We're bidding for a framework tender from public transport authorities. Their workshops refit buses and trams, and fitters there carry flat panels by hand: glass, floor boards, cladding. They want a hand-guided pneumatic balancing arm with a vacuum gripper, so that one person can move a panel as if it weighed nothing. Plan on 200 machines a year.

Panels weigh up to 30 kg, are smooth and airtight, and measure at least 850 x 600 mm. The arm has to pick them up 100 mm above the floor and set them down at 1.0 m, anywhere between 1.1 and 1.75 m from its column and all the way round it. The fitter also turns the panel half a turn either way. Lifting should reach 0.4 m/s, and guiding should take less than 50 N. The workshops are dusty and run two shifts. Each bay has 6 bar air at 500 l/min, and no electricity is allowed at the machine. Headroom is 3.0 m. People work alongside, so the arm itself mustn't stick out more than 300 mm either side of the line from column to load. We can't drill the floors: it has to stand free on no more than 1.2 x 1.2 m and weigh under 400 kg.

Safety decides this tender. On a stop, or if air or vacuum fails, the panel must stay where it is, even against a 150 N shove at the handle. Fading vacuum needs a warning first, and after an air failure the fitter needs five seconds to set the panel down. A 200 N shove must damage nothing. The workshops own other grippers, so the tool must bolt to an ISO 9409-1-80-6-M8 flange. Bearings, seals and air cylinders must be ISO or DIN sizes that they can buy anywhere.

**Design reasoning**

**What the arm has to carry and resist**

The panel weighs 30 x 9.81 = 294 N. Gripper and arm add the equivalent of about 230 N at the wrist, so the lift works against roughly 524 N. The other cases are a 200 N shove at the handle, a 150 N shove with the arm locked, and a sudden loss of air or grip. The base may not be bolted down, so overturning is a case of its own.

**Why a pantograph on a short column**

A rope balancer on a jib is simple, but a 150 N shove swings 524 N by atan(150/524) = 16 degrees. That is 0.4 m on a 1.5 m rope, whether the hoist is locked or not.

A level parallelogram with an upright elbow joint is rigid. With links of 1.0 and 0.75 m, though, its elbow stands 0.66 m aside when the load is at 1.1 m. The limit is 0.3 m.

I choose a pantograph that folds in one upright plane. A carriage in an upright slot moves the shoulder, and a trolley in a level slot bears the load. The wrist copies the trolley's travel eight times and the carriage's seven times. The cylinder force is then the same at every reach, and level movement does no work against the load.

A ratio of 12 would ask 11 x 524 = 5,760 N of the cylinder, more than the 80% of its 6,880 N that I allow. A ratio of 5 would need 900/4 = 225 mm of carriage travel for the required height, against 129 mm now, and a longer head. This arm's full height would even need 1,155/4 = 289 mm, more than the cylinder's 250 mm stroke.

The upper arm is 1,120 mm and the forearm 1,400 mm between pivots. The carriage moves 165 mm and the trolley 124 mm, which gives 1,155 mm of height and 992 mm of reach.

**Lifting with one steady pull**

A 125 mm ISO 15552 cylinder with a 32 mm rod hangs under the head plate and pulls the carriage down. Its rod side has 11,470 mm2, so 6 bar gives 6,880 N. The full load needs 7 x 524 = 3,670 N, or 3.2 bar; the empty tool floats at 1.4 bar. The load regulator's upper stop is sealed at 3.4 bar, which lifts about 33 kg.

At 0.4 m/s the piston moves 57 mm/s. With 4.2 bar absolute in the cylinder this takes about 165 l/min of free air.

**Keeping the reach neutral**

The arms' own weight would draw the tool outward. A 50 mm cylinder between a post on the carriage and the upper arm pulls steadily with 1,649 mm2 x 0.41 MPa = 676 N and cancels nearly all of it.

**Arms and pivots**

The arms are S355 box tube with welded bosses. The forearm is worst loaded at the lower arm's pin when it lies level. There 54 kg of panel and tool act 1,225 mm away and give 650 N m. With the boss hole taken out of its side walls, the 50 x 40 x 3 tube has about 5,700 mm3, so it sees about 115 MPa.

Six pivots run on paired HK2016 needle bearings and hardened 20 mm pins, since they work under load for two shifts. The trolley bears 8 x 524 = 4.2 kN on two 6204 bearings. Two levelling rods and a crank at the elbow keep the wrist upright.

**Turning about the column and at the wrist**

The head turns endlessly on a 30212 and a 30210 taper bearing, with lip seals against dust. Air passes through the hollow spindle and a rotary union. Panel and tool alone put 54 kg x 9.81 x 1.98 m = 1.05 kN m on the spindle's 60 mm seat, or 50 MPa; the arms' weight, the shoulder's notch effect and the flange weld must still be added.

The tool swivels on two sealed 6205 bearings. A pawl swings aside by half the width of the dowel that strikes it, which leaves one full turn and keeps the conduit from winding up.

**Locks that need no air**

Springs close every lock and air opens it.

- Slew: a caliper presses with 5,000 N on each face of a stainless disc at 113 mm radius. With friction of 0.35 it holds about 390 N m.
- Reach: a clamping unit on a fixed rod holds 2,000 N, or 250 N at the tool.
- Lift: a stop valve in a hydraulic damper holds 6,000 N. With the cylinder empty, the load and a 150 N shove ask 3,670 + 7 x 150 = 4,720 N. The damper also limits the tool to about 0.7 m/s if a panel comes off.

A blocking valve traps the lift pressure. After a stop, the brakes open only once the cylinder pressure is no more than 0.15 bar under the chosen setting. The match valve doesn't catch too much pressure, but after a lost panel the cylinder must be bled to 0.7 bar before the empty tool can be started again.

**Gripping, and knowing when the grip fades**

Four 100 mm cups rated at 265 N each hold 1,060 N, 3.6 times the panel's weight. As set they cover 740 x 530 mm, and they slide inward in slots. The drop post is welded tight and serves as a 0.6 litre vacuum reservoir. A whistle and an indicator respond at -55 kPa, and the arm locks at -40 kPa.

**Standing free**

The 1,000 x 1,000 x 18 mm floor plate weighs 141 kg and resists tipping with 692 N m. At full reach the panel pulls with 294 N x 1.48 m = 435 N m about the plate's edge. With arm, tool and head counted, I estimate a margin of 1.8, still to be tested. A 200 N push down at the farthest handle adds 200 x 1.75 = 350 N m, which must go into that sum.

**How 200 a year shapes the pieces**

This number suits laser-cut plate, sawn tube, folded sheet and turned parts, without moulds or patterns. The arms' bearing bores are finished after welding, because the heat moves them. Valves, cylinders, brakes, bearings and cups are bought.

**Tubes, assembly and service**

One 8 mm and seven 4 mm tubes run from the left box through a 42 mm conduit along the levelling rods to the tool box. A loop over the elbow gives them slack.

The column goes up first, then the slew unit with its bearings already set, then the head plate and cylinder. The pantograph is pinned on the bench and lowered onto the piston rod, and the cheeks close round it. The valve boxes' covers come off with M5 screws. The shut-off valve can be padlocked with its cover on.

**Check against the brief**

- Payload: met by force, 3,670 of 6,880 N; grip on real panels to be tested.
- Panel size: met, 740 x 530 mm over the cups.
- Height: met, cups from 30 to 1,185 mm above the floor.
- Reach: met, 987 to 1,979 mm, all round.
- Half a turn either way: met, with no margin.
- Lifting speed and guiding force: to be tested. The damper alone may drag 200/7 = 29 N of the 50 N, so all friction must be added up first.
- Air only, no electricity: met. The ejector's draw and the lift's 165 l/min must together stay within 500 l/min, not shown yet.
- Headroom: met, about 2.65 m over the conduit loop with the elbow highest.
- Side room: met by the rigid parts, 186 mm at the shut-off knob. The balancer's loose hose hangs about 245 mm out, to be tested through the travel.
- Base: size met, 1,000 mm, with the hose coil about 20 mm over one edge; stability to be tested.
- Mass: about 340 kg estimated, without the catches, swivel brake and stronger clamp still to come; to be weighed.
- Two shifts in dust: life to be tested. The open needle bearings need seals, and the boss welds' fatigue must be worked out.
- Holding 150 N: slew 390/2.25 = 173 N at the farthest handle position, a thin margin that rests on the assumed friction, so to be tested. Lift met. Reach met while the balancer keeps its air. Once that has bled away, the arms pull outward with up to about 140 N, and only about 110 N is left: missed in that state. The clamping unit must hold more than 8 x (150 + 140) = 2,320 N, so I'd take one of 3,000 N, perhaps with a thicker rod. The present one nearly fills the room between the bars that hold its rod, so the fit of a longer one is still to be checked. The swivel has no lock, so a stopped panel can still be turned on the spot: missed. It needs a spring-closed brake of over 150 N x 0.27 m = 41 N m, which adds weight at the wrist. Without air only the stored vacuum keeps the panel on the cups, for a time still to be tested, and a full loss of vacuum drops it: missed. The gripper needs adjustable catches that carry the panel by its edges without vacuum; their weight and the swivel brake's must go into the lift and tipping sums and the regulators' settings.
- Vacuum warning: provided, settings to be tested.
- Five seconds after air loss: two 1 litre reservoirs give 2 x (6 - 4.5) = 3 litres before the brakes close, or nine seconds at 20 l/min; the real draw is to be worked out and tested.
- 200 N shove: to be tested.
- Tool flange: met in screw circle, pilot and pin; the rim is 110 mm wide and must come down to the standard's 100. The handle and controls hang below it, so another gripper must carry them too. That stays open: they must move above the flange, or the buyer must be asked to refit the grippers.
- Standard bearings: met by the rolling bearings; the flanged bushes and thrust washers must still be matched to listed sizes. The air cylinders follow ISO 15552, and both have the stock stroke of 250 mm, since one cut to the travel would be a special order. The lift needs 165 mm of it. The balancer's pins stand 725 to 897 mm apart, so it needs 172 mm, which leaves 10 mm at its inner end and 68 mm at its outer. The slew seal, 70 x 110 x 10 mm, is still to be checked against the standard's list, and replaced if it isn't there. The damper with its stop valve is a special item.

Two weak spots remain. At the lowest pick-up the handles' centre is only 430 mm above the floor, so the fitter stoops: a higher handle is needed. If a full panel peels off at once, I expect the tool to jump 0.1 to 0.2 m before the brake bites. The lift must therefore stay at the empty tool's pressure until the catches are shut, and they must stay shut until the panel rests and the lift has let go of its weight. So panels must lie with their edges free, at pick-up and set-down alike.

The model that follows has none of this yet. It can't be released without the catches and their interlock, the swivel brake and the stronger clamp.

design.py (build123d, millimetres) builds the pieces and their assembly, and ends with product, the parts list, where each made piece names the folder of its shop programs. Its other words: bodies: what moves as one, the first standing still; joins: how the copies of a body hold; joints: a tree, each at 0 in the pose drawn; stops: copies that meet at the end of a range; loops: pins that close a linkage; followers: pushed along until they touch; cables: drawn only; order: each copy with the way it comes from, and how far; show: about six seconds of the product at work; pushed: stays until it is moved on; yearly: how many are made in a year; spec: the ratings, loads, sizes and flows of such a product; drives: what moves each axis; tools: tool points with their payload. Part 1 of 5:

FILE: design.py
"""Pneumatic balancing manipulator: a hand-guided pantograph arm on a column, with a four-cup vacuum gripper."""

import math

from build123d import *


UP = (Align.CENTER, Align.CENTER, Align.MIN)
DOWN = (Align.CENTER, Align.CENTER, Align.MAX)
CLEAR = {5: 5.5, 6: 6.6, 8: 9, 10: 11, 12: 13.5, 20: 22}  # clearance holes, ISO 273
G18, G14, G38, G12 = (9.73, 0.907), (13.16, 1.337), (16.66, 1.337), (20.96, 1.814)  # ISO 228 threads: diameter, pitch
LEAD, RELIEF, TIGHT = 0.5, 1.2, 0.045  # lead-in chamfer; depth of a thread's relief groove; interference of a pressed bearing


def ahead(point, length, angle):
    return point[0] + length * math.cos(math.radians(angle)), point[1] + length * math.sin(math.radians(angle))


def plus(point, offset):
    return point[0] + offset[0], point[1] + offset[1]


def heading(start, end):
    return math.degrees(math.atan2(end[1] - start[1], end[0] - start[0]))


def circle_of(radius, count, start=0):
    return [ahead((0, 0), radius, start + 360 * k / count) for k in range(count)]


def square_of(pitch, centre=(0, 0)):
    return [plus(centre, (a * pitch / 2, b * pitch / 2)) for a in (-1, 1) for b in (-1, 1)]


def zigzag(*names, step=10):
    """Ports for 4 mm tube, in two staggered rows."""
    return {name: (step * (k - (len(names) - 1) / 2), 5 * (-1) ** k, 4) for k, name in enumerate(names)}


SLEW, SWIVEL = 69, 22

# Base and column
PLATE, PLATE_T = 1000, 18
STUD, STUD_L, STUD_TOP = 20, 138, 140
STUDS = square_of(290)
FOOT, FOOT_T, FOOT_Z, FOOT_VENT = 350, 20, PLATE_T + 10, 100
COLUMN_D, COLUMN_WALL, COLUMN_L = 127, 6, 752
COLUMN_Z = FOOT_Z + FOOT_T
INLET_Z, INLET_THREAD, INLET_LEAN = 465, (20, 1.5), 25
COIL_AT, COIL_START, COIL_STEP = (282, -240), 233, 45  # the supply hose lies in one and a half turns: radius and height over the plate at each step
COIL = [(245, 7), (240, 7), (236, 7), (232, 7), (224, 12), (212, 44), (203, 44), (205, 34), (212, 7), (212, 7), (210, 7), (206, 7)]
PLUG_AT, PLUG_HEADING, PLUG_D = (375, -70), 150, 20
RISER_COIL, RISER_START, RISER_STEP = (60, 530, 28, 7), 150, 90  # the tube in the column has 300 to spare: radius, height, rise and number of its corners
GUSSET_W, GUSSET_H, GUSSET_T = 88, 260, 10
FLANGE_D, FLANGE_T, FLANGE_PILOT = 200, 20, 100
FLANGE_Z = COLUMN_Z + COLUMN_L
FLANGE_BOLTS = circle_of(85, 6, 30)

# Slew unit
SPINDLE_Z, SPINDLE_FLANGE_T, PILOT_H = FLANGE_Z + FLANGE_T, 25, 4
SPINDLE_STUB, SPINDLE_COLLAR, SPINDLE_THREAD, SPINDLE_NOSE, SPINDLE_BORE = 60, 70, (45, 1.5), 30, 15.25
SPINDLE_BOTTOM, SPINDLE_SHOULDER, SPINDLE_TAPER, SPINDLE_SEAT_END, SPINDLE_THREAD_END, SPINDLE_TOP = -8, 52, (77, 110), 163, 178, 192
SPINDLE_FILLET, SEAL_LEAD, G38_DEPTH = 1.5, (1.3, 3), 14
UNION_RING = (21, 17, 1.5)  # DIN 7603 A, for G3/8
# Taper roller bearings: bore, outside, width in all, of the cone and of the cup, the bore's corner, the cup's raceway at both ends, the cone's back
LOWER_TAPER = dict(bore=60, outside=110, width=23.75, cone=22, cup=19, corner=2, race=(90.8, 101), back=81)  # 30212
UPPER_TAPER = dict(bore=50, outside=90, width=21.75, cone=20, cup=17, corner=1.5, race=(73.6, 83.4), back=68)  # 30210
CONE_SEAT, SLIDING_SEAT = LOWER_TAPER["bore"] + TIGHT, UPPER_TAPER["bore"] - 0.02
LOWER_CUP_SEAT, UPPER_CUP_SEAT = LOWER_TAPER["outside"] - TIGHT, UPPER_TAPER["outside"] - TIGHT
SLEW_SEAL, CAP_SEAL = (SPINDLE_COLLAR, LOWER_TAPER["outside"], 10), (SPINDLE_NOSE, 47, 7)
DISC_D, DISC_BORE, DISC_T = 250, 130, 10
DISC_Z = SPINDLE_Z + SPINDLE_FLANGE_T
HOUSING_PILOT = 120
HOUSING_D, HOUSING_H, HOUSING_Z, HOUSING_UPPER_SEAT = 122, 130, 858, 105
HOUSING_WAISTS, HOUSING_STEP, NIPPLE_Z = (98, 80), 80, 60  # the two cups' shoulders; where the one narrows to the other
HOUSING_LOWER_SEAT = SPINDLE_Z + SPINDLE_SHOULDER + LOWER_TAPER["width"] - HOUSING_Z
HOUSING_SCREWS, HOUSING_TAP = circle_of(53, 8, 22.5), 22
CAP_D, CAP_DEPTH, CAP_H, CAP_HOLE = 72, 6, 4, 32
CAP_SEAL_Z = CAP_H - CAP_SEAL[2] - 0.5  # its lip faces out, and lets air and spent grease leave the housing

# Pantograph, as (forward, up) in the plane of the arm
RATIO, UPPER_L, FORE_L = 8, 1120, 1400
SHOULDER, TROLLEY = (-205, 1385), (64, 1320)
LIFT, REACH = (-160, 5), (-120, 4)  # travel of carriage and trolley
WRIST = tuple(a + RATIO * (c - a) for a, c in zip(SHOULDER, TROLLEY))
SPAN = math.dist(SHOULDER, WRIST)
UPPER_ANGLE = heading(SHOULDER, WRIST) + math.degrees(math.acos((UPPER_L**2 + SPAN**2 - FORE_L**2) / (2 * UPPER_L * SPAN)))
ELBOW = ahead(SHOULDER, UPPER_L, UPPER_ANGLE)
FORE_ANGLE = heading(ELBOW, WRIST)
LINK_AT, LINK_L = UPPER_L / RATIO, FORE_L / RATIO
LOWER_L = UPPER_L - LINK_AT
LINK_PIVOT, KNEE = ahead(SHOULDER, LINK_AT, UPPER_ANGLE), ahead(ELBOW, LINK_L, FORE_ANGLE)
UPPER_ROD_AT, FORE_ROD_AT = (-70, 60), (60, 60)  # levelling rods, from the arm pivots

# Head
HEAD_Z, HEAD_T, HEAD_W, HEAD_REAR, HEAD_TAPER, HEAD_FRONT, HEAD_NOSE = 985, 20, 200, -280, 28, 162, 104
HEAD_TOP, HEAD_RECESS = HEAD_Z + HEAD_T, HOUSING_Z + HOUSING_H - HEAD_Z
HEAD_TUBE_HOLE, HEAD_TUBE_D = (-105, 0), 40
CHEEK_IN, CHEEK_T, CHEEK_REAR, CHEEK_TOE, CHEEK_FRONT, CHEEK_TOP = 60, 15, -262, 90, 162, 1452
CHEEK_OUT = CHEEK_IN + CHEEK_T
CHEEK_WINDOW, CHEEK_WINDOW_AT = (170, 190), (-40, 1145)
CHEEK_FOOT_L, CHEEK_FOOT_W, CHEEK_FOOT_T, CHEEK_FOOT_AT = 290, 25, 12, -120
CHEEK_FOOT_Y, CHEEK_SCREW_Y = CHEEK_OUT + CHEEK_FOOT_W / 2, CHEEK_OUT + 15  # the screws' heads leave 7 for the weld
CHEEK_SCREWS, CHEEK_DOWELS, DOWEL = (-130, -40, 40, 130), (-85, 85), 8  # from the foot's middle
FOOT_SCREWS, FOOT_DOWELS = ([(CHEEK_FOOT_AT + u, way * CHEEK_SCREW_Y) for way in (1, -1) for u in spots] for spots in (CHEEK_SCREWS, CHEEK_DOWELS))
DOWEL_SEAT = DOWEL - 0.03  # a dowel is tight in one part only
ROLLER_D, ROLLER_W, ROLLER_HUB = 47, 14, 28.6  # 6204
SLOT_W = ROLLER_D + 0.2
COLLAR_D, COLLAR_PLAY = 62, 0.5
BUFFER_D, REACH_BUFFER_D, BUFFER_H = 30, 50, 11
GUIDE_AT = (0, -80)  # second carriage axle
GUIDE = plus(SHOULDER, GUIDE_AT)
LIFT_SLOT = plus(GUIDE, (0, LIFT[0])), plus(SHOULDER, (0, LIFT[1]))
REACH_SLOT = plus(TROLLEY, (REACH[0], 0)), plus(TROLLEY, (REACH[1], 0))
LIFT_BUFFERS = [ahead(end, (COLLAR_D + BUFFER_D) / 2, way) for end, way in zip(LIFT_SLOT, (-90, 90))]
REACH_BUFFERS = [ahead(end, (COLLAR_D + REACH_BUFFER_D) / 2, way) for end, way in zip(REACH_SLOT, (180, 0))]
BUFFERS = LIFT_BUFFERS + REACH_BUFFERS
LIFT_OVERRUN, REACH_OVERRUN = 2, 7  # how far the buffers give before a roller meets the end of its slot

# Reach brake: a clamping unit on a fixed rod, forked to the trolley's axle
LOCK, LOCK_AT, LOCK_ROD_D = (80, 80, 64), plus(TROLLEY, (22, -60)), 20
LOCK_SCREWS, LOCK_TAP, LOCK_PORT = (-25, 25), 14, (28, -20)
LOCK_FORK_T, LOCK_FORK_W, LOCK_FORK_HEEL, LOCK_FORK_TIP, LOCK_FORK_PLAY = 6, 64, 18, 12, 0.3
TROLLEY_SLEEVE_L = 11.5
TIE, TIES = (20, 25), [(u, LOCK_AT[1]) for u in (-93, 149)]
LOCK_ROD_L = TIES[1][0] - TIES[0][0] - TIE[0]

# Air cylinders, ISO 15552: bore, cap, cap length, body, screw pitch, screw, collar, rod, rod out, rod thread, its length, port
LIFT_CYL = dict(bore=125, cap=140, cap_l=44, body=410, pitch=110, screw=12, collar=60, rod=32, out=65, thread=(27, 2), thread_l=54, port=G12)
BALANCE_CYL = dict(bore=50, cap=65, cap_l=33, body=356, pitch=46.5, screw=8, collar=40, rod=20, out=37, thread=(16, 1.5), thread_l=32, port=G14)
SPIGOT = 4  # the caps' seat in the barrel
LIFT_SCREWS = square_of(LIFT_CYL["pitch"], (SHOULDER[0], 0))
ROD_HEAD_W, ROD_HEAD_UP, ROD_HEAD_DOWN, ROD_HEAD_TAP, LIFT_NUT_H = 45, 22, 72, 46, 13.5
LIFT_ROD_Z = GUIDE[1] - ROD_HEAD_DOWN - LIFT_NUT_H - 0.5

# Slew brake: a floating caliper, with heights from the head plate's underside
BRAKE_AT, BRAKE_E, BRAKE_PITCH, BRAKE_ROD = 111, 96, 72, 24
BRAKE_SCREWS = square_of(BRAKE_PITCH, (BRAKE_AT, 0))
CARRIER_T, CARRIER_LEG, CARRIER_TONGUE = 16, (60, 14), (20, 6, 64)
CALIPER_TOP, CALIPER_BOTTOM, CALIPER_PORT, CALIPER_JAW = -18, -104, -90, (60, 18)
PAD, PAD_AT, PAD_GAP = (20, 44, 6), 2, 1
UPPER_PAD_Z, LOWER_PAD_Z = DISC_Z + DISC_T + PAD_GAP - HEAD_Z, DISC_Z - PAD_GAP - PAD[2] - HEAD_Z

# Damper and lift brake: hydraulic speed check 25 x 280 with a stop valve, with the nose and rod end of ISO 6432
DAMPER_AT, DAMPER_BLOCK, DAMPER_NOSE = (-298, 1105), 35, (22, 1.5)
BLOCK_PLAY, BLOCK_RELIEF, BLOCK_JAW = 0.3, 4, 20  # the block lies in a notch of each cheek, whose jaws take the brake's force
BLOCK_SCREW_Y, BLOCK_SCREW_UP = CHEEK_IN + CHEEK_T / 2, 7  # two screws draw it into the notches
BLOCK_TAP = plus(DAMPER_AT, (DAMPER_BLOCK / 2, BLOCK_SCREW_UP))
DAMPER_L, DAMPER_CAP, DAMPER_TUBE, DAMPER_ROD = 340, 30, 28, 10
DAMPER_PORT = 12 - DAMPER_L  # pilot air for the stop valve
DAMPER_Z = DAMPER_AT[1] - DAMPER_BLOCK / 2
DAMPER_EYE_AT = (DAMPER_AT[0] - SHOULDER[0], -10)
DAMPER_EYE = plus(SHOULDER, DAMPER_EYE_AT)

# Pivots
PIN, PIN_FIT, PIN_PLAY, PIN_TAP = 20, 0.02, 0.6, 20
NEEDLE_BEARING_BORE, NEEDLE_BEARING_OD, NEEDLE_BEARING_L = PIN, 26, 16  # HK2016
NEEDLE_BEARING_NEEDLE, NEEDLE_BEARING_N, NEEDLE_BEARING_WALL = 2, 26, 1.0
BOSS_D, BOSS_BORE, THRUST_D, THRUST_T = 35, NEEDLE_BEARING_OD - TIGHT, 35, 1.5
BUSH_OD, BUSH_L, BUSH_FLANGE = 23, 5.5, 30
END_WASHER_D, END_WASHER_T = 28, 3
ROOT_IN, FORK_IN, LINK_T, CRANK_T = 30, 25, 8, 6  # inner faces of the plates at the root and at the forearm
CRANK_IN = FORK_IN + LINK_T + THRUST_T + 0.2
BOSS_PLAY = 0.5
LONG_BOSS, SHORT_BOSS = (2 * (inner - THRUST_T) - BOSS_PLAY for inner in (ROOT_IN, FORK_IN))
ROLLER_IN = CHEEK_IN + (CHEEK_T - ROLLER_W) / 2
ROLLER_OUT = ROLLER_IN + ROLLER_W

# Arms: height in the plane, width, wall
UPPER_TUBE, LOWER_TUBE, FORE_TUBE = (50, 50, 3), (30, 50, 3), (50, 40, 3)
TUBE_R, ARM_TAIL, LOWER_COPE = 5, 30, 11
FORK_THROAT, FORK_ROOT, FORK_LAP, EYE_R = 65, 25, 90, 22  # a fork keeps the depth of its eye until it is well on the tube
ROD_D, ROD_WALL, ROD_START = 25, 3, 68
ROD_VENT, ROD_VENT_AT = 3, 40  # lets the weld's gas out
ROD_THREAD, ROD_STUD = (12, 1.25), (20, 4, 32)  # plug, collar, thread
EYE_HOLE = 12.5
# Rod ends, ISO 8139: ball width, eye width, eye, ball, length, thread depth, shank, across flats, pitch
ROD_END = {10: (14, 10.5, 26, 19, 43, 20, 15, 17, 1.25), 12: (16, 12, 30, 22, 50, 22, 17.5, 19, 1.25), 16: (21, 15, 38, 28.5, 64, 28, 22, 22, 1.5)}

# Balancer
POST_IN, POST_T, POST_W, POST_H = 86, 12, 40, 205
POST_OUT = POST_IN + POST_T
HOLDER_T, HOLDER_L, HOLDER_W, HOLDER_FLANGE = 6, 250, 76, 76
HOLDER_OUT = POST_OUT + THRUST_T + 0.1 + HOLDER_T
BALANCER_Y, BALANCER_AT, BALANCER_STUD_D, BALANCER_TAP = 62, 930, 25, 30
BALANCER_STUD_ENDS = -UPPER_TUBE[1] / 2 - 4, BALANCER_Y - ROD_END[16][0] / 2
POST_TOP, BALANCER_PIN = plus(SHOULDER, (0, POST_H)), ahead(SHOULDER, BALANCER_AT, UPPER_ANGLE)
BALANCER_ANGLE = heading(POST_TOP, BALANCER_PIN)

# Covers
SHEET = 1.5
BOX_REAR, BOX_FRONT, BOX_BOTTOM, BOX_TOP, BOX_IN, BOX_OUT = -238, 92, 1072, 1438, 85, 170
BOX_RIDGE, BOX_SLOPE, BOX_ROUND = -164, 13, 16
BOX_BROW = BOX_TOP - (BOX_FRONT - BOX_RIDGE) * math.tan(math.radians(BOX_SLOPE))
BOX_NOTCH = (-125, 1357, 118)  # how far forward, down and out the balancer post needs room
BOX_SCREWS_FRONT, BOX_SCREWS_BOTTOM, BOX_SCREW_Y = (1120, 1330), (-140, 40), 107
LID_LUG_AT = -75  # under the left box's roof
GLAND_AT, GLAND_HOLE, GLAND_LEAN = (120, 1172), 40.5, 42
BOX_TUBE_HOLE, BOX_TUBE_Y, GROMMET_HOLE = -10, 133, 14
SHROUD_T, SHROUD_REAR, SHROUD_FRONT, SHROUD_BOTTOM, SHROUD_TOP, SHROUD_NOTCH = 2, -328, -241, 1033, 1455, (88, 1236)
SHROUD_SCREWS, SHROUD_BOLT_UP = [(-251, z) for z in (1358, 1125)], -5
SHROUD_BOLT_AT, SHROUD_WASHER = plus(DAMPER_AT, (0, SHROUD_BOLT_UP)), (16, 8.4, 1.6)
DRAIN_AT, DRAIN_NOTCH, DRAIN_SOCKET = -70, 26, 18  # the drain outlet under the right box, the room for it in the lid, and how far it reaches in

# Valve plates and valves
VALVE_PLATE_T, VALVE_FLANGE, VALVE_PLATE_TOP, RIGHT_PLATE_REAR = 5, 32, 1372, -228
POST_ROOM = (-170, 1112)  # the left plate is cut away behind and above this corner, for the balancer post
VALVE_PLATE_SCREWS = [(u, z) for u in (-158, 72) for z in (1135, 1272)]
TUBE_PASS, TUBE_PASS_D = (-52, 1165), 50
VALVE_FACE, VALVE_FOOT, PORT_H = BOX_IN + VALVE_PLATE_T, 3, 36
# body, ports (x, y, tube), screws; a port that serves several tubes has a branch fitting, with a socket for each
DISTRIBUTOR_TUBES = dict(main=10, empty=8, inlet=10, balance=8, brake=8, tool=8)
DISTRIBUTOR = (148, 22, 26), {name: (x, 0, d) for x, (name, d) in zip(range(-60, 61, 24), DISTRIBUTOR_TUBES.items())}, [(-48, 18), (48, 18)]
PILOT_REGULATOR = (36, 36, 36), dict(inlet=(-25, 0, 8), outlet=(25, 0, 8)), [(-12, -26), (12, -26)]
MAIN_REGULATOR = (50, 50, 50), dict(outlet=(-36, 0, 10), inlet=(36, 0, 10), pilot=(0, 60, 6)), [(-15, -33), (15, -33)]
EXHAUST_AT = (0, -25, 32)
SIGNAL_BODY, SIGNAL_SCREWS = (64, 20, 28), [(-20, 17), (20, 17)]
SELECTOR = (76, 20, 28), dict(empty=(-30, 0, 8), **zigzag("load", "on", "off", "outlet", "outlet_2", step=8)), SIGNAL_SCREWS
UNLOAD_VALVE = SIGNAL_BODY, zigzag("outlet", "inlet", "pilot_2", "pilot"), SIGNAL_SCREWS
INTERLOCK_VALVE = SIGNAL_BODY, zigzag("inlet", "outlet_2", "pilot_2", "pilot", "outlet"), SIGNAL_SCREWS
MATCH_VALVE = SIGNAL_BODY, zigzag("setting", "inlet_2", "outlet", "cylinder", "inlet"), SIGNAL_SCREWS
SHUTTLE_VALVE = SIGNAL_BODY, zigzag("outlet", "start", "free", "free_2"), SIGNAL_SCREWS
LATCH_VALVE = SIGNAL_BODY, zigzag("pilot", "pilot_2", "outlet", "start", "hold"), SIGNAL_SCREWS
RAMP_THROTTLE = (44, 20, 28), dict(inlet=(15, 0, 4), outlet=(-15, 0, 4)), [(-14, 17), (14, 17)]
PILOT_TANK, PILOT_TANK_D, PILOT_TANK_L = ((60, 20, 10), dict(inlet=(20, 0, 4), outlet=(-20, 0, 6)), [(-52, 0), (52, 0)]), 32, 90
BRAKE_VALVE = (64, 34, 28), dict(inlet=(8, -8, 8), pilot=(24, -8, 4), free=(-24, -8, 4), reach=(-24, 8, 6), slew=(-4, 8, 8), lift=(16, 8, 8)), [(-20, 24), (20, 24)]
AIR_UNIT = (80, 40, 44), dict(inlet=(-50, 0, 10), outlet=(50, 0, 10)), [(20, 28), (34, 28)]
CHECK_VALVE = (90, 24, 28), dict(inlet=(34, 0, 10), inlet_2=(14, 0, 4), outlet_2=(-8, 0, 4), outlet=(-32, 0, 10)), [(-25, -19), (25, -19)]
SHUT_OFF = (64, 40, 48), dict(inlet=(42, -10, 10), outlet=(-42, 10, 10)), [(-20, 27), (20, 27)]
ALARM = (44, 20, 28), dict(inlet=(-15, 0, 4), pilot=(15, 0, 4)), [(-14, 17), (14, 17)]
TANK_D, TANK_L, TANK_PORT = 74, 260, (26, -148)
TANK_SCREWS = [(0, -168), (0, 137)]
TANKS = [(-195, 1260), (-115, 1260)]
SIGNAL_VALVES = dict(latch=LATCH_VALVE, shuttle=SHUTTLE_VALVE, match=MATCH_VALVE, interlock=INTERLOCK_VALVE, unload=UNLOAD_VALVE)
SIGNAL_ROW, SIGNAL_PITCH = (-118, 1194), 36
LEFT_VALVES = dict(distributor=(DISTRIBUTOR, (-18, 1102)), main=(MAIN_REGULATOR, (32, 1185)), empty=(PILOT_REGULATOR, (25, 1308)), balance=(PILOT_REGULATOR, (-50, 1308)),
                   selector=(SELECTOR, (-45, 1211)), throttle=(RAMP_THROTTLE, (-55, 1247)), pilot_tank=(PILOT_TANK, (-108, 1384)), brake=(BRAKE_VALVE, (SIGNAL_ROW[0], 1150)),
                   **{name: (kind, plus(SIGNAL_ROW, (0, k * SIGNAL_PITCH))) for k, (name, kind) in enumerate(SIGNAL_VALVES.items())})
RIGHT_VALVES = dict(unit=(AIR_UNIT, (18, 1316)), check=(CHECK_VALVE, (32, 1186)), shut_off=(SHUT_OFF, (30, 1122)), alarm=(ALARM, (-50, 1235)))
SHUT_OFF_TANK = (-42, TANKS[1][1] + TANK_PORT[1] - RIGHT_VALVES["shut_off"][1][1], TANK_D / 2 + 2)  # its second outlet faces the reservoirs
KNOB_WINDOW, BOWL_WINDOW, BOWL_WINDOW_AT = 56, (76, 76), plus(RIGHT_VALVES["unit"][1], (0, -74))  # in the right lid
KNOB_NECK, PADLOCK_AT, KNOB_H = (BOX_OUT - VALVE_FACE + proud for proud in (0, 8, 16))  # the shut-off valve's padlock hole lies outside the lid
BOWL_DRAIN = (-32, -98, 24)
LEFT_TAPS = [plus(at, screw) for kind, at in LEFT_VALVES.values() for screw in kind[2]]
RIGHT_TAPS = [plus(at, screw) for kind, at in RIGHT_VALVES.values() for screw in kind[2]] + [plus(at, screw) for at in TANKS for screw in TANK_SCREWS]

# Wrist and swivel
SWIVEL_TOP, SWIVEL_FLANGE_D, SWIVEL_FLANGE_T, SWIVEL_D, SWIVEL_H = 718, 110, 10, 66, 72
SWIVEL_PILOT, SWIVEL_WAIST, SWIVEL_SCREWS = (58, 3), 42, circle_of(44, 4)
BALL_BORE, BALL_OD, BALL_W, BALL_HUB = 25, 52, 15, 33.6  # 6205
BALL_SEAT, SWIVEL_Z = BALL_OD - 0.02, SWIVEL_TOP - SWIVEL_H
SWIVEL_SPACER_D, SWIVEL_SPACER_L, SWIVEL_THREAD, SWIVEL_THREAD_L = 31, 36, (20, 1.5), 25
UPPER_BALL_Z = SWIVEL_Z + BALL_W + SWIVEL_SPACER_L
WRIST_DROP, WRIST_BASE = WRIST[1] - SWIVEL_TOP - SWIVEL_FLANGE_T, 76
TOOL_FACE = 632  # tool flange, ISO 9409-1-80-6-M8
TOOL_SCREWS, TOOL_PIN, TOOL_PILOT = circle_of(40, 6, 30), (-40, 0), (50, 4)

# Swivel stop: the tool's dowel meets a pawl, which swings aside by half the dowel and so leaves one full turn
PEG_L, PAWL_Z, PAWL_T, PAWL_SWING = 30, 686, 8, 20
PAWL_HEEL, PAWL_FLANK = (20, 28), (29.5, 41)  # swung out: how far aside it bears on the housing's flange, and how far down on the dowel
PAWL_SEAT, PAWL_SEAT_D = SWIVEL_D / 2 - 0.8, 16
PAWL_SCREW = (12, 10, 16, 18, 8)  # ISO 7379: shoulder, its length, length of the M10, head, its height
PAWL_THREAD, PAWL_NECK = (10, 1.5), (7.9, 3)

# Tool
DROP_TUBE, DROP_FOOT = (40, 50, 3), (60, 130, 10)  # the tool screws' heads leave 8 for the weld
BEAM, BEAM_L, BEAM_Z, BEAM_BORE = 45, 760, 145, 10
T_SLOT = (10.2, 5, 20, 7.5)  # mouth, lip, width, depth: the 45 series' slot 10
BEAM_TOP = BEAM_Z + BEAM
DROP_Z = BEAM_TOP + DROP_FOOT[2]
DROP_L = TOOL_FACE - SWIVEL_FLANGE_T - DROP_Z
DROP_SCREWS = (-48, 48)
PANEL_X, PANEL_Z, PANEL_W, PANEL_H, PANEL_T, PANEL_R = -205, 395, 380, 240, 6, 35
PANEL_BACK = PANEL_X + PANEL_T
HAND_SLOT, HAND_SLOT_AT, HAND_CHAMFER = (200, 28), 158, 1
BUTTONS, BUTTON_HOLE = [(-98, 47), (98, 47), (-98, -47), (98, -47)], 22.5
PANEL_ARM_W, PANEL_ARM_T, PANEL_ARM_R, PANEL_ARM_Z, PANEL_ARM_H = 50, 8, 12, 498, 72
PANEL_ARM_L = -DROP_TUBE[0] / 2 - PANEL_BACK
PANEL_BOLTS, PANEL_BOLT_Z = (-11, 11), 548
POST_SLEEVE_D, POST_PORT_Z = 14, 262  # the post is welded tight and is the vacuum reservoir
TOOL_BOX = (250, 190, 110)
LUG, LUG_SCREWS = (150, 24, 5), (-55, 55)
TOOL_GLAND_AT, TOOL_BOX_PORTS = (75, 20), [(-125, y) for y in (25, -30, 60)]
INSTRUMENT_X, GAUGES_UP, LOAD_KNOB_UP = -123, (0, 58), -58  # in the box's right wall
LOAD_BODY, LOAD_NECK, LOAD_PORTS = (36, 36, 40), (28, 1), zigzag("inlet", "outlet", "outlet_2")  # the load regulator
LOAD_PORT_Z = -SHEET - LOAD_BODY[2] - 8
INDICATORS, INDICATOR_THREAD = [(13, 14), (-13, 14)], (12, 1)
TOOL_GLAND_LEAN = 25
TOOL_VALVE, TOOL_STUDS, SIGNAL_STUDS = (76, 20, 28), [(-46, 0), (46, 0)], [(-40, 0), (40, 0)]  # the valves behind the panel
TOOL_DISTRIBUTOR = TOOL_VALVE, dict(inlet=(30, 0, 8), grip=(-30, 0, 8), **zigzag("guard", "load", "release", "sensor", "green", step=8)), TOOL_STUDS
GRIP_VALVE = TOOL_VALVE, dict(on=(32, -5, 4), outlet_2=(26, 5, 4), outlet=(13, 0, 8), inlet=(-2, 0, 8), off_2=(-17, 0, 4), off=(-30, 0, 4)), TOOL_STUDS
VACUUM_VALVE = TOOL_VALVE, dict(outlet=(30, 0, 4), outlet_2=(15, 0, 4), inlet=(0, 0, 4), pilot_2=(-15, 0, 4), pilot=(-30, 0, 6)), TOOL_STUDS
GUARD_VALVE = SIGNAL_BODY, zigzag("outlet", "empty", "held", "off_2", "on", "off"), SIGNAL_STUDS
SENSE_VALVE = SIGNAL_BODY, zigzag("pilot_2", "pilot", "outlet", "outlet_2", "inlet", "inlet_2"), SIGNAL_STUDS
RELEASE_VALVE = SIGNAL_BODY, zigzag("pilot_2", "outlet", "supply", "free", "pilot"), SIGNAL_STUDS
VACUUM_ALARM = SIGNAL_BODY, dict(pilot_2=(-26, 0, 4), pilot=(-14, 0, 4), outlet=(14, 0, 4), inlet=(26, 0, 4)), SIGNAL_STUDS
TOOL_VALVES = dict(tool_distributor=(TOOL_DISTRIBUTOR, (0, -72)), vacuum=(VACUUM_VALVE, (0, -44)), grip=(GRIP_VALVE, (0, -16)), guard=(GUARD_VALVE, (-68, 14)),
                   sense=(SENSE_VALVE, (68, 14)), release=(RELEASE_VALVE, (0, 44)), warning=(VACUUM_ALARM, (0, 72)))
PANEL_STUDS = [plus(at, stud) for kind, at in TOOL_VALVES.values() for stud in kind[2]]
CUP_X, CUP_Y, CUP_Z, CUP_D, CUP_H = 215, 320, 65, 100, 32
BAR_W, BAR_T, BAR_SLOT, BAR_SCREWS = 40, 8, (70, 16.5), (-11, 11)
CLAMP = (45, 44, 18)
BAR_Z = BEAM_Z - CLAMP[2] - BAR_T
HOLDER_D, HOLDER_H = 50, 35
STEM_Z, STEM_HEAD, STEM_THREAD, STEM_NECK, STEM_L, STEM_BORE = CUP_Z + CUP_H, (22, 18), (16, 1.5), 14, 88, 6
STEM_SHANK_END, STEM_THREAD_END = 25, 50  # the nut is tightened to 50 N m
STEM_FLATS, STEM_FLATS_Z, STEM_FLATS_L = 12, 63, 12
STEM_PORTS = (11.5, 9)  # depth of the G1/4 for the cup and the G1/8 for the tube
EJECTOR, EJECTOR_Y, EJECTOR_FEET, EJECTOR_FOOT = (64, 210, 80), 232, (-82, 82), (40, 25, 42)
MANIFOLD, MANIFOLD_Y, MANIFOLD_SCREWS = (45, 110, 28), -128, (-45, 45)
CONDUIT_D, CLIP_RISE, UPPER_CLIPS, FORE_CLIPS = 42, 50, (200, 520, 820), (420, 800, 1130)


# Sketches that several pieces share

def lathe_section(*points):
    """Half section of a turned piece, as (radius, height)."""
    with BuildSketch(Plane.XZ) as section:
        Polygon(*points, align=None)
    return section.sketch


def web(points, radius):
    """Plate outline that keeps one radius round its holes."""
    with BuildSketch() as outline:
        Polygon(*points, align=None)
        offset(amount=radius)
    return outline.sketch


def hollow_section(plane, height, width, wall):
    with BuildSketch(plane) as section:
        RectangleRounded(height, width, TUBE_R)
        RectangleRounded(height - 2 * wall, width - 2 * wall, TUBE_R - wall, mode=Mode.SUBTRACT)
    return section.sketch


def flange_section(start, end, thickness, height, radius):
    """Bend and leg of a flange that rises right of the edge from start to end."""
    along, outside = (Vector(*end) - Vector(*start)).normalized(), radius + thickness
    with BuildSketch(Plane(Vector(*start), x_dir=along.cross(Vector(0, 0, 1)), z_dir=-along)) as section:
        with Locations((0, outside)):
            Circle(outside)
            Circle(radius, mode=Mode.SUBTRACT)
        Rectangle(outside, outside, align=Align.MIN, mode=Mode.INTERSECT)
        with Locations((radius, outside)):
            Rectangle(thickness, height - outside, align=Align.MIN)
    return section.sketch


def fold(start, end, thickness, height, radius=None):
    """The inside radius is one thickness, unless given."""
    extrude(flange_section(start, end, thickness, height, radius or thickness), amount=-math.dist(start, end))


def bore(points, diameter, top, depth=None, lead=0):
    """Holes down from the face at height top; a blind one ends flat."""
    with Locations([(*point, top) for point in points]):
        Cylinder(diameter / 2, depth or 500, align=DOWN, mode=Mode.SUBTRACT)
        if lead:
            Cone(diameter / 2, diameter / 2 + lead, lead, align=DOWN, mode=Mode.SUBTRACT)


def blind_tap(places, thread, depth):
    """Tapped holes into the faces at these places, with the tap drill running on below the thread."""
    diameter, pitch = thread
    core = (diameter - pitch) / 2
    with Locations(places):
        Cylinder(diameter / 2, depth, align=DOWN, mode=Mode.SUBTRACT)
        Cylinder(core, depth + 3 * pitch, align=DOWN, mode=Mode.SUBTRACT)
    with Locations([place * Pos(0, 0, -depth - 3 * pitch) for place in places]):
        Cone(0, core, 0.6 * core, align=DOWN, mode=Mode.SUBTRACT)


def sleeve(outside, inside, length, lead=LEAD):
    with BuildPart() as part:
        Cylinder(outside / 2, length, align=UP)
        Cylinder(inside / 2, length, align=UP, mode=Mode.SUBTRACT)
        if lead:
            chamfer(part.edges().filter_by(GeomType.CIRCLE), lead)
    return part.part


# Base and column

def make_floor_plate():
    with BuildPart() as part:
        with BuildSketch():
            RectangleRounded(PLATE, PLATE, 3)
        extrude(amount=PLATE_T)
        bore(STUDS, STUD, PLATE_T)
    return part.part


def make_foot():
    with BuildPart() as part:
        with BuildSketch():
            RectangleRounded(FOOT, FOOT, 10)
        extrude(amount=FOOT_T)
        bore(STUDS, CLEAR[STUD], FOOT_T)
        bore([(0, 0)], FOOT_VENT, FOOT_T)  # drains the column
    return part.part


def make_column():
    with BuildPart() as part:
        with BuildSketch():
            Circle(COLUMN_D / 2)
            Circle(COLUMN_D / 2 - COLUMN_WALL, mode=Mode.SUBTRACT)
        extrude(amount=COLUMN_L)
        with Locations(Location((0, 0, INLET_Z - COLUMN_Z), (90, 0, 0))):
            Cylinder(INLET_THREAD[0] / 2, COLUMN_D, align=UP, mode=Mode.SUBTRACT)
    return part.part


def make_gusset():
    with BuildPart() as part:
        with BuildSketch():
            Polygon((GUSSET_T, 0), (GUSSET_W, 0), (GUSSET_W, 8), (5, GUSSET_H), (0, GUSSET_H), (0, GUSSET_T), align=None)
        extrude(amount=GUSSET_T)
    return part.part


def make_column_flange():
    with BuildPart() as part:
        Cylinder(FLANGE_D / 2, FLANGE_T, align=UP)
        bore([(0, 0)], FLANGE_PILOT + 0.5, FLANGE_T)
        bore(FLANGE_BOLTS, CLEAR[12], FLANGE_T)
    return part.part


# Slew unit

def make_spindle_flange():
    rim, pilot, hole, top = FLANGE_D / 2, FLANGE_PILOT / 2, SPINDLE_STUB / 2, SPINDLE_FLANGE_T
    with BuildPart() as part:
        revolve(lathe_section((hole, -PILOT_H), (pilot - 1, -PILOT_H), (pilot, 1 - PILOT_H), (pilot, 0), (rim - 1, 0), (rim, 1), (rim, top - 1), (rim - 1, top),
                              (hole + 1, top), (hole, top - 1)), Axis.Z)
        bore(FLANGE_BOLTS, CLEAR[12], top)
    return part.part


def make_spindle():
    stub, collar, cone, seat, thread = (SPINDLE_STUB - 0.05) / 2, SPINDLE_COLLAR / 2, CONE_SEAT / 2, SLIDING_SEAT / 2, SPINDLE_THREAD[0] / 2
    nose, hole = SPINDLE_NOSE / 2, SPINDLE_BORE / 2
    with BuildPart() as part:
        revolve(lathe_section((hole, SPINDLE_BOTTOM), (stub - 1, SPINDLE_BOTTOM), (stub, SPINDLE_BOTTOM + 1), (stub, SPINDLE_FLANGE_T), (collar, SPINDLE_FLANGE_T),
                              (collar, SPINDLE_SHOULDER - 3), (collar - 1.2, SPINDLE_SHOULDER), (cone, SPINDLE_SHOULDER), (cone, SPINDLE_TAPER[0]), (seat, SPINDLE_TAPER[1]),
                              (seat, SPINDLE_SEAT_END - 1), (seat - 1, SPINDLE_SEAT_END), (thread - RELIEF, SPINDLE_SEAT_END), (thread - RELIEF, SPINDLE_SEAT_END + 3),
                              (thread, SPINDLE_SEAT_END + 3), (thread, SPINDLE_THREAD_END - 1), (thread - 1, SPINDLE_THREAD_END), (nose, SPINDLE_THREAD_END),
                              (nose, SPINDLE_TOP - SEAL_LEAD[1]), (nose - SEAL_LEAD[0], SPINDLE_TOP), (hole, SPINDLE_TOP)), Axis.Z)  # the nose lifts the union's hexagon clear of the cap
        fillet(part.edges().filter_by(GeomType.CIRCLE).filter_by_position(Axis.Z, SPINDLE_SHOULDER, SPINDLE_SHOULDER).sort_by(SortBy.RADIUS)[0], SPINDLE_FILLET)
        with Locations(Pos(0, 0, SPINDLE_TOP), Location((0, 0, SPINDLE_BOTTOM), (180, 0, 0))):
            Cylinder(G38[0] / 2, G38_DEPTH, align=DOWN, mode=Mode.SUBTRACT)  # G3/8 air ports
    return part.part


def make_brake_disc():
    with BuildPart() as part:
        Cylinder(DISC_D / 2, DISC_T, align=UP)
        bore([(0, 0)], DISC_BORE, DISC_T)
        bore(FLANGE_BOLTS, CLEAR[12], DISC_T)
    return part.part


def make_slew_housing():
    skin, pilot, lower, upper, top = HOUSING_D / 2, HOUSING_PILOT / 2 - 0.03, LOWER_CUP_SEAT / 2, UPPER_CUP_SEAT / 2, HOUSING_H
    wide, narrow = (waist / 2 for waist in HOUSING_WAISTS)
    with BuildPart() as part:
        revolve(lathe_section((lower + 1, 0), (skin - 1, 0), (skin, 1), (skin, top - 6), (pilot, top - 5), (pilot, top - LEAD), (pilot - LEAD, top), (upper + 1, top),
                              (upper, top - 1), (upper, HOUSING_UPPER_SEAT), (narrow, HOUSING_UPPER_SEAT), (narrow, HOUSING_STEP + wide - narrow), (wide, HOUSING_STEP),
                              (wide, HOUSING_LOWER_SEAT), (lower, HOUSING_LOWER_SEAT), (lower, 1)), Axis.Z)
        blind_tap([Pos(*at, top) for at in HOUSING_SCREWS], (8, 1.25), HOUSING_TAP)
        with Locations(Location((0, 0, NIPPLE_Z), (90, 0, 0))):
            Cylinder(3, HOUSING_D, align=UP, mode=Mode.SUBTRACT)  # M6 for the grease nipple
    return part.part


def make_bearing_cap():
    plug, hole, seat = CAP_D / 2 + 0.03, CAP_HOLE / 2, (CAP_SEAL[1] - TIGHT) / 2
    with BuildPart() as part:
        revolve(lathe_section((hole, -CAP_DEPTH), (plug - LEAD, -CAP_DEPTH), (plug, LEAD - CAP_DEPTH), (plug, 0), (plug + 3, 0), (plug + 3, CAP_H - 1), (plug + 2, CAP_H),
                              (seat + LEAD, CAP_H), (seat, CAP_H - LEAD), (seat, CAP_SEAL_Z), (hole, CAP_SEAL_Z)), Axis.Z)
    return part.part


# Head

def make_head_plate():
    with BuildPart() as part:
        with BuildSketch() as outline:
            half = [(HEAD_REAR, -HEAD_W / 2), (HEAD_TAPER, -HEAD_W / 2), (HEAD_FRONT, -HEAD_NOSE / 2)]
            Polygon(*half, *[(u, -v) for u, v in half[::-1]], align=None)
            fillet(outline.vertices(), 6)
        extrude(amount=HEAD_T)
        Cylinder(HOUSING_PILOT / 2, HEAD_RECESS, align=UP, mode=Mode.SUBTRACT)  # pilot for the slew housing
        bore([(0, 0)], CAP_D, HEAD_T)
        bore([(SHOULDER[0], 0)], LIFT_CYL["collar"], HEAD_T)
        bore([HEAD_TUBE_HOLE], HEAD_TUBE_D, HEAD_T)
        bore(HOUSING_SCREWS, CLEAR[8], HEAD_T)
        bore(LIFT_SCREWS, CLEAR[12], HEAD_T)
        bore(BRAKE_SCREWS, CLEAR[10], HEAD_T)
        bore(FOOT_SCREWS, 10, HEAD_T)
        bore(FOOT_DOWELS, DOWEL_SEAT, HEAD_T, lead=LEAD)
    return part.part


def guide_slots(width):
    with BuildSketch() as slots:
        for (start, end), overrun in ((LIFT_SLOT, LIFT_OVERRUN), (REACH_SLOT, REACH_OVERRUN)):
            with Locations(((start[0] + end[0]) / 2, (start[1] + end[1]) / 2)):
                SlotCenterToCenter(math.dist(start, end) + 2 * overrun, width, rotation=heading(start, end))
    return slots.sketch


def make_cheek():
    ear, level, heel = DAMPER_AT[0] - DAMPER_BLOCK / 2, DAMPER_AT[1], CHEEK_REAR + 17
    jaw, notch = DAMPER_BLOCK / 2 + BLOCK_JAW, DAMPER_BLOCK + BLOCK_PLAY
    with BuildPart() as part:
        with BuildSketch() as outline:
            Polygon((heel, HEAD_TOP), (CHEEK_TOE, HEAD_TOP), (CHEEK_FRONT, LOCK_AT[1] - 20), (CHEEK_FRONT, TROLLEY[1] - 20), (CHEEK_FRONT - 30, TROLLEY[1] + 42),
                    (SHOULDER[0] + 30, CHEEK_TOP), (SHOULDER[0] - 30, CHEEK_TOP), (CHEEK_REAR, CHEEK_TOP - 35), (CHEEK_REAR, level + 65), (ear, level + jaw), (ear, level - jaw),
                    (heel, level - 65), align=None)
            fillet(outline.vertices().filter_by(lambda corner: corner.Y > HEAD_TOP + 1), 10)
            with Locations((LIFT_SCREWS[-1][0], HEAD_TOP)):
                RectangleRounded(38, 44, 8, mode=Mode.SUBTRACT)  # lets a ring spanner onto a bolt of the lift cylinder
            with Locations(CHEEK_WINDOW_AT):
                RectangleRounded(*CHEEK_WINDOW, 25, mode=Mode.SUBTRACT)
            with Locations((BLOCK_TAP[0], level - BLOCK_PLAY / 2)):  # the arm's weight pulls the block against the upper jaw
                Rectangle(2 * DAMPER_BLOCK, notch, align=(Align.MAX, Align.CENTER), mode=Mode.SUBTRACT)
                with Locations((0, notch / 2), (0, -notch / 2)):
                    Circle(BLOCK_RELIEF, mode=Mode.SUBTRACT)
        extrude(amount=CHEEK_T)
        extrude(guide_slots(SLOT_W), amount=CHEEK_T, mode=Mode.SUBTRACT)
        bore(BUFFERS + VALVE_PLATE_SCREWS + SHROUD_SCREWS, 6, CHEEK_T)
        bore(TIES, CLEAR[8], CHEEK_T)
        blind_tap([Location((*BLOCK_TAP, CHEEK_T / 2), (0, -90, 0))], (8, 1.25), PIN_TAP)
    return part.part


def make_cheek_foot():
    aside = CHEEK_SCREW_Y - CHEEK_FOOT_Y
    with BuildPart() as part:
        Box(CHEEK_FOOT_L, CHEEK_FOOT_W, CHEEK_FOOT_T, align=UP)
        bore([(u, aside) for u in CHEEK_SCREWS], CLEAR[10], CHEEK_FOOT_T)
        bore([(u, aside) for u in CHEEK_DOWELS], DOWEL, CHEEK_FOOT_T, lead=LEAD)
    return part.part


def tapped_bar(diameter, length):
    """Round bar with M8 in both ends; a short one is tapped through."""
    with BuildPart() as part:
        Cylinder(diameter / 2, length, align=UP)
        chamfer(part.edges().filter_by(GeomType.CIRCLE), 1)
        if length > 3 * PIN_TAP:
            blind_tap([Pos(0, 0, length), Rot(180, 0, 0)], (8, 1.25), PIN_TAP)
        else:
            bore([(0, 0)], 8, length)
    return part.part


def make_tie_bar():
    with BuildPart() as part:
        Box(TIE[1], 2 * CHEEK_IN, TIE[0])
        bore([(0, 0)], CLEAR[8], TIE[0])
        blind_tap([Location((0, way * CHEEK_IN, 0), (-90 * way, 0, 0)) for way in (1, -1)], (8, 1.25), PIN_TAP)
    return part.part


def make_damper_block():
    with BuildPart() as part:
        Box(DAMPER_BLOCK, 2 * CHEEK_OUT, DAMPER_BLOCK)
        bore([(0, 0)], DAMPER_NOSE[0], DAMPER_BLOCK)
        with Locations([Location((0, way * BLOCK_SCREW_Y, BLOCK_SCREW_UP), (0, 90, 0)) for way in (1, -1)]):
            Cylinder(CLEAR[8] / 2, DAMPER_BLOCK, mode=Mode.SUBTRACT)
        blind_tap([Location((0, way * CHEEK_OUT, SHROUD_BOLT_UP), (-90 * way, 0, 0)) for way in (1, -1)], (8, 1.25), PIN_TAP)
    return part.part


# Covers

def make_shroud():
    half, depth, bend = CHEEK_OUT + SHROUD_T, SHROUD_FRONT - SHROUD_REAR, 2 * SHROUD_T
    with BuildPart() as part:
        with BuildSketch():
            with Locations((0, SHROUD_BOTTOM)):
                Rectangle(2 * (half - bend), SHROUD_TOP - SHROUD_BOTTOM, align=(Align.CENTER, Align.MIN))
            with Locations((0, SHROUD_NOTCH[1])):
                RectangleRounded(SHROUD_NOTCH[0], SHROUD_TOP, 4, align=(Align.CENTER, Align.MIN), mode=Mode.SUBTRACT)
        extrude(amount=SHROUD_T)
        fold((half - bend, SHROUD_BOTTOM), (half - bend, SHROUD_TOP), SHROUD_T, depth)
        fold((bend - half, SHROUD_TOP), (bend - half, SHROUD_BOTTOM), SHROUD_T, depth)
        fillet(part.edges().filter_by(Axis.X).group_by(Axis.Z)[-1], 12)
        for (u, z), screw in [(SHROUD_BOLT_AT, 8)] + [(at, 6) for at in SHROUD_SCREWS]:
            with Locations(Location((0, z, u - SHROUD_REAR), (0, 90, 0))):
                Cylinder(CLEAR[screw] / 2 + 0.2, 3 * half, mode=Mode.SUBTRACT)
    return part.part


def box_profile(inset):
    """Side outline of a head box, run on past its bottom and front."""
    slope = math.radians(BOX_SLOPE)
    ridge = (BOX_RIDGE - inset * math.tan(slope / 2), BOX_TOP - inset)
    brow = ahead(ridge, 300, -BOX_SLOPE)
    with BuildSketch() as profile:
        Polygon((BOX_REAR + inset, 0), (brow[0], 0), brow, ridge, (BOX_REAR + inset, BOX_TOP - inset), align=None)
        corners = profile.vertices().group_by(Axis.Y)[-1].sort_by(Axis.X)
        fillet(corners[0], BOX_ROUND - inset)
        fillet(profile.vertices().sort_by_distance(ridge)[0], 2 * SHEET - inset)
    return profile.sketch


def screw_holes(diameter, height, depth):
    """Holes for the cover screws through the front and bottom flanges."""
    with Locations([Location((BOX_FRONT, z, height), (0, 90, 0)) for z in BOX_SCREWS_FRONT] + [Location((u, BOX_BOTTOM, height), (90, 0, 0)) for u in BOX_SCREWS_BOTTOM]):
        Cylinder(diameter / 2, depth, align=DOWN, mode=Mode.SUBTRACT)


def make_left_lid():
    front, bottom, width = BOX_FRONT - 2 * SHEET, BOX_BOTTOM + 2 * SHEET, BOX_OUT - BOX_IN
    with BuildPart() as part:
        with BuildSketch():
            add(box_profile(0))
            with Locations((front, bottom)):
                Rectangle(500, 500, align=(Align.MAX, Align.MIN), mode=Mode.INTERSECT)
        extrude(amount=SHEET)
        fold((BOX_REAR, bottom), (front - 1, bottom), SHEET, width)
        fold((front, bottom + 1), (front, BOX_BROW), SHEET, width)
        screw_holes(CLEAR[5] + 1, BOX_OUT - BOX_SCREW_Y, 5)
    return part.part


def make_right_lid():
    with BuildPart() as part:
        add(mirror(make_left_lid(), Plane.XY, mode=Mode.PRIVATE))
        with BuildSketch():
            with Locations(RIGHT_VALVES["shut_off"][1]):
                Circle(KNOB_WINDOW / 2)
            with Locations(BOWL_WINDOW_AT):
                RectangleRounded(*BOWL_WINDOW, 10)  # to see and drain the filter's bowls
        extrude(amount=-SHEET, mode=Mode.SUBTRACT)
        with BuildSketch(Plane.XZ.offset(-BOX_BOTTOM)):
            with Locations((DRAIN_AT, BOX_IN - BOX_OUT)):
                SlotCenterToCenter(2 * (BOX_SCREW_Y - BOX_IN), DRAIN_NOTCH, rotation=90)
        extrude(amount=-SHEET, mode=Mode.SUBTRACT)
    return part.part


def make_right_band():
    slope_end = ahead((BOX_RIDGE, BOX_TOP), (BOX_FRONT - 2 * SHEET - BOX_RIDGE) / math.cos(math.radians(BOX_SLOPE)), -BOX_SLOPE)
    with BuildPart() as part:
        with BuildSketch():
            add(box_profile(0))
            add(box_profile(SHEET), mode=Mode.SUBTRACT)
            with Locations((0, BOX_BOTTOM + 2 * SHEET)):
                Rectangle(600, 500, align=(Align.CENTER, Align.MIN), mode=Mode.INTERSECT)
            with Locations(Location((*slope_end, 0), (0, 0, -BOX_SLOPE))):
                Rectangle(200, 800, align=(Align.MIN, Align.CENTER), mode=Mode.SUBTRACT)
        extrude(amount=BOX_OUT - BOX_IN - SHEET)
    return part.part


def box_roof(u):
    """Point of the box's top at u, and the slope there."""
    slope = BOX_SLOPE if u > BOX_RIDGE else 0
    return (u, BOX_TOP - (u - BOX_RIDGE) * math.tan(math.radians(slope))), -slope


def make_left_band():
    edge = BOX_OUT - SHEET
    (notch_end, slope), (grommet, _) = box_roof(BOX_NOTCH[0]), box_roof(BOX_TUBE_HOLE)
    with BuildPart() as part:
        add(make_right_band())
        with BuildSketch(Plane.XY.offset(edge - BOX_NOTCH[2])):
            Polygon((BOX_REAR - 5, BOX_NOTCH[1]), (BOX_RIDGE, BOX_NOTCH[1]), ahead(notch_end, 10, slope - 90), ahead(notch_end, 30, slope + 90), (BOX_REAR - 5, BOX_TOP + 30), align=None)
        extrude(amount=BOX_OUT, mode=Mode.SUBTRACT)
        with Locations(Location((BOX_REAR, GLAND_AT[1], edge - GLAND_AT[0]), (0, 90, 0))):
            Cylinder(GLAND_HOLE / 2, 10, mode=Mode.SUBTRACT)
        with Locations(Pos(*grommet, edge - BOX_TUBE_Y) * Rot(0, 0, slope) * Rot(90, 0, 0)):
            Cylinder(GROMMET_HOLE / 2, 10, mode=Mode.SUBTRACT)
        with Locations([Pos(*ahead(box_roof(LID_LUG_AT)[0], along, slope), LUG[1] / 2) * Rot(0, 0, slope) * Rot(90, 0, 0) for along in LUG_SCREWS]):
            Cylinder(CLEAR[5] / 2 + 0.5, 10, mode=Mode.SUBTRACT)
    return part.part


def under_roof(u):
    point, slope = box_roof(u)
    return ahead(point, SHEET, slope - 90)

def valve_plate(back, taps):
    """The outline runs on from the top of the front flange through the points of back."""
    thick = VALVE_PLATE_T
    rear, front, bottom = back[-1][0], BOX_FRONT - SHEET - 2 * thick, BOX_BOTTOM + SHEET + 2 * thick
    with BuildPart() as part:
        with BuildSketch():
            Polygon((rear, bottom), (front, bottom), (front, VALVE_PLATE_TOP), *back, align=None)
        extrude(amount=thick)
        fold((rear, bottom), (front - thick, bottom), thick, VALVE_FLANGE)
        fold((front, bottom + thick), (front, VALVE_PLATE_TOP), thick, VALVE_FLANGE)
        bore([TUBE_PASS], TUBE_PASS_D, thick)
        bore(VALVE_PLATE_SCREWS, CLEAR[6], thick)
        bore(taps, 5, thick)
        screw_holes(5, BOX_SCREW_Y - BOX_IN, SHEET + thick + 1)
    return part.part


def make_right_valve_plate():
    with BuildPart() as part:
        add(valve_plate([(u, VALVE_PLATE_TOP + 40) for u in (BOX_RIDGE, RIGHT_PLATE_REAR)], RIGHT_TAPS))
        with Locations(Location((DRAIN_AT, BOX_BOTTOM + SHEET, BOX_SCREW_Y - BOX_IN), (90, 0, 0))):
            Cylinder(G14[0] / 2, VALVE_PLATE_T, align=DOWN, mode=Mode.SUBTRACT)  # G1/4 for the drain outlet
    return part.part


def make_left_valve_plate():
    seam = [under_roof(u) for u in (BOX_FRONT - 25, BOX_NOTCH[0] + 5)]
    back = [*seam, (POST_ROOM[0], seam[1][1] - 20), POST_ROOM, (BOX_REAR + SHEET, POST_ROOM[1])]
    with BuildPart() as part:
        add(mirror(valve_plate(back, LEFT_TAPS), Plane.XY, mode=Mode.PRIVATE))
    return part.part


# Carriage, trolley and balancer

def make_carriage_plate():
    with BuildPart() as part:
        extrude(web([GUIDE_AT, (0, 0), UPPER_ROD_AT, DAMPER_EYE_AT], EYE_R), amount=LINK_T)
        bore([(0, 0), GUIDE_AT], PIN, LINK_T, lead=LEAD)
        bore([UPPER_ROD_AT], EYE_HOLE, LINK_T)
        bore([DAMPER_EYE_AT], EYE_HOLE - 2, LINK_T)
    return part.part


def make_rod_head():
    with BuildPart() as part:
        with BuildSketch(Plane.XY.offset(-ROD_HEAD_DOWN)):
            Rectangle(ROD_HEAD_W, 2 * ROOT_IN)
        extrude(amount=ROD_HEAD_DOWN + ROD_HEAD_UP)
        blind_tap([Location((0, 0, -ROD_HEAD_DOWN), (180, 0, 0))], LIFT_CYL["thread"], ROD_HEAD_TAP)
        with Locations(Location((0, -ROOT_IN, 0), (90, 0, 0))):
            CounterSinkHole(PIN / 2, PIN / 2 + LEAD, 2 * ROOT_IN, 90)
    return part.part


def pin(stack):
    return tapped_bar(PIN - PIN_FIT, stack + PIN_PLAY)


def make_carriage_axle():
    return pin(ROLLER_OUT + POST_OUT)


def make_trolley_axle():
    return pin(2 * ROLLER_OUT)


def make_link_pin():
    return pin(2 * (ROOT_IN + LINK_T))


def make_elbow_pin():
    return pin(2 * (CRANK_IN + CRANK_T))


def make_fork_pin():
    return pin(2 * (FORK_IN + LINK_T))


def make_holder_pin():
    return pin(HOLDER_OUT - POST_IN)


def collar(inner):
    """It reaches from inner to the roller, and guides on the cheek."""
    hole, rim, hub = PIN / 2 + 0.1, COLLAR_D / 2, END_WASHER_D / 2
    face, end = CHEEK_IN - COLLAR_PLAY - inner, ROLLER_IN - inner
    with BuildPart() as part:
        revolve(lathe_section((hole + LEAD, 0), (rim - 1, 0), (rim, 1), (rim, face - 1), (rim - 1, face), (hub, face), (hub, end), (hole + LEAD, end), (hole, end - LEAD), (hole, LEAD)), Axis.Z)
    return part.part


def make_guide_collar():
    return collar(ROOT_IN + LINK_T)


def make_trolley_collar():
    return collar(ROOT_IN + LINK_T + TROLLEY_SLEEVE_L)


def make_trolley_sleeve():
    return sleeve(END_WASHER_D, PIN + 0.05, TROLLEY_SLEEVE_L)


def make_lock_fork():
    """Its slot leaves the height to the rod and the rollers."""
    axle, half, end, slot = (TROLLEY[0] - LOCK_AT[0], TROLLEY[1] - LOCK_AT[1]), LOCK_FORK_W / 2, LOCK[0] / 2, END_WASHER_D + LOCK_FORK_PLAY
    with BuildPart() as part:
        with BuildSketch() as outline:
            Polygon((-end, -LOCK_FORK_HEEL), (end, -LOCK_FORK_HEEL), (end, LOCK_FORK_HEEL), plus(axle, (half, -10)), plus(axle, (half, LOCK_FORK_TIP)),
                    plus(axle, (-half, LOCK_FORK_TIP)), plus(axle, (-half, -22)), (-end, LOCK_FORK_HEEL), align=None)
            with Locations(plus(axle, (0, LOCK_FORK_TIP))):
                SlotCenterToCenter(2 * (LOCK_FORK_TIP + 2), slot, rotation=90, mode=Mode.SUBTRACT)
            fillet(outline.vertices().filter_by(lambda corner: abs(corner.Y - axle[1] + 2) > 1), 4)
        extrude(amount=LOCK_FORK_T)
        bore([(x, 0) for x in LOCK_SCREWS], CLEAR[8], LOCK_FORK_T)
    return part.part


def make_post_spacer():
    return sleeve(END_WASHER_D, PIN + 0.2, POST_IN - ROLLER_OUT)
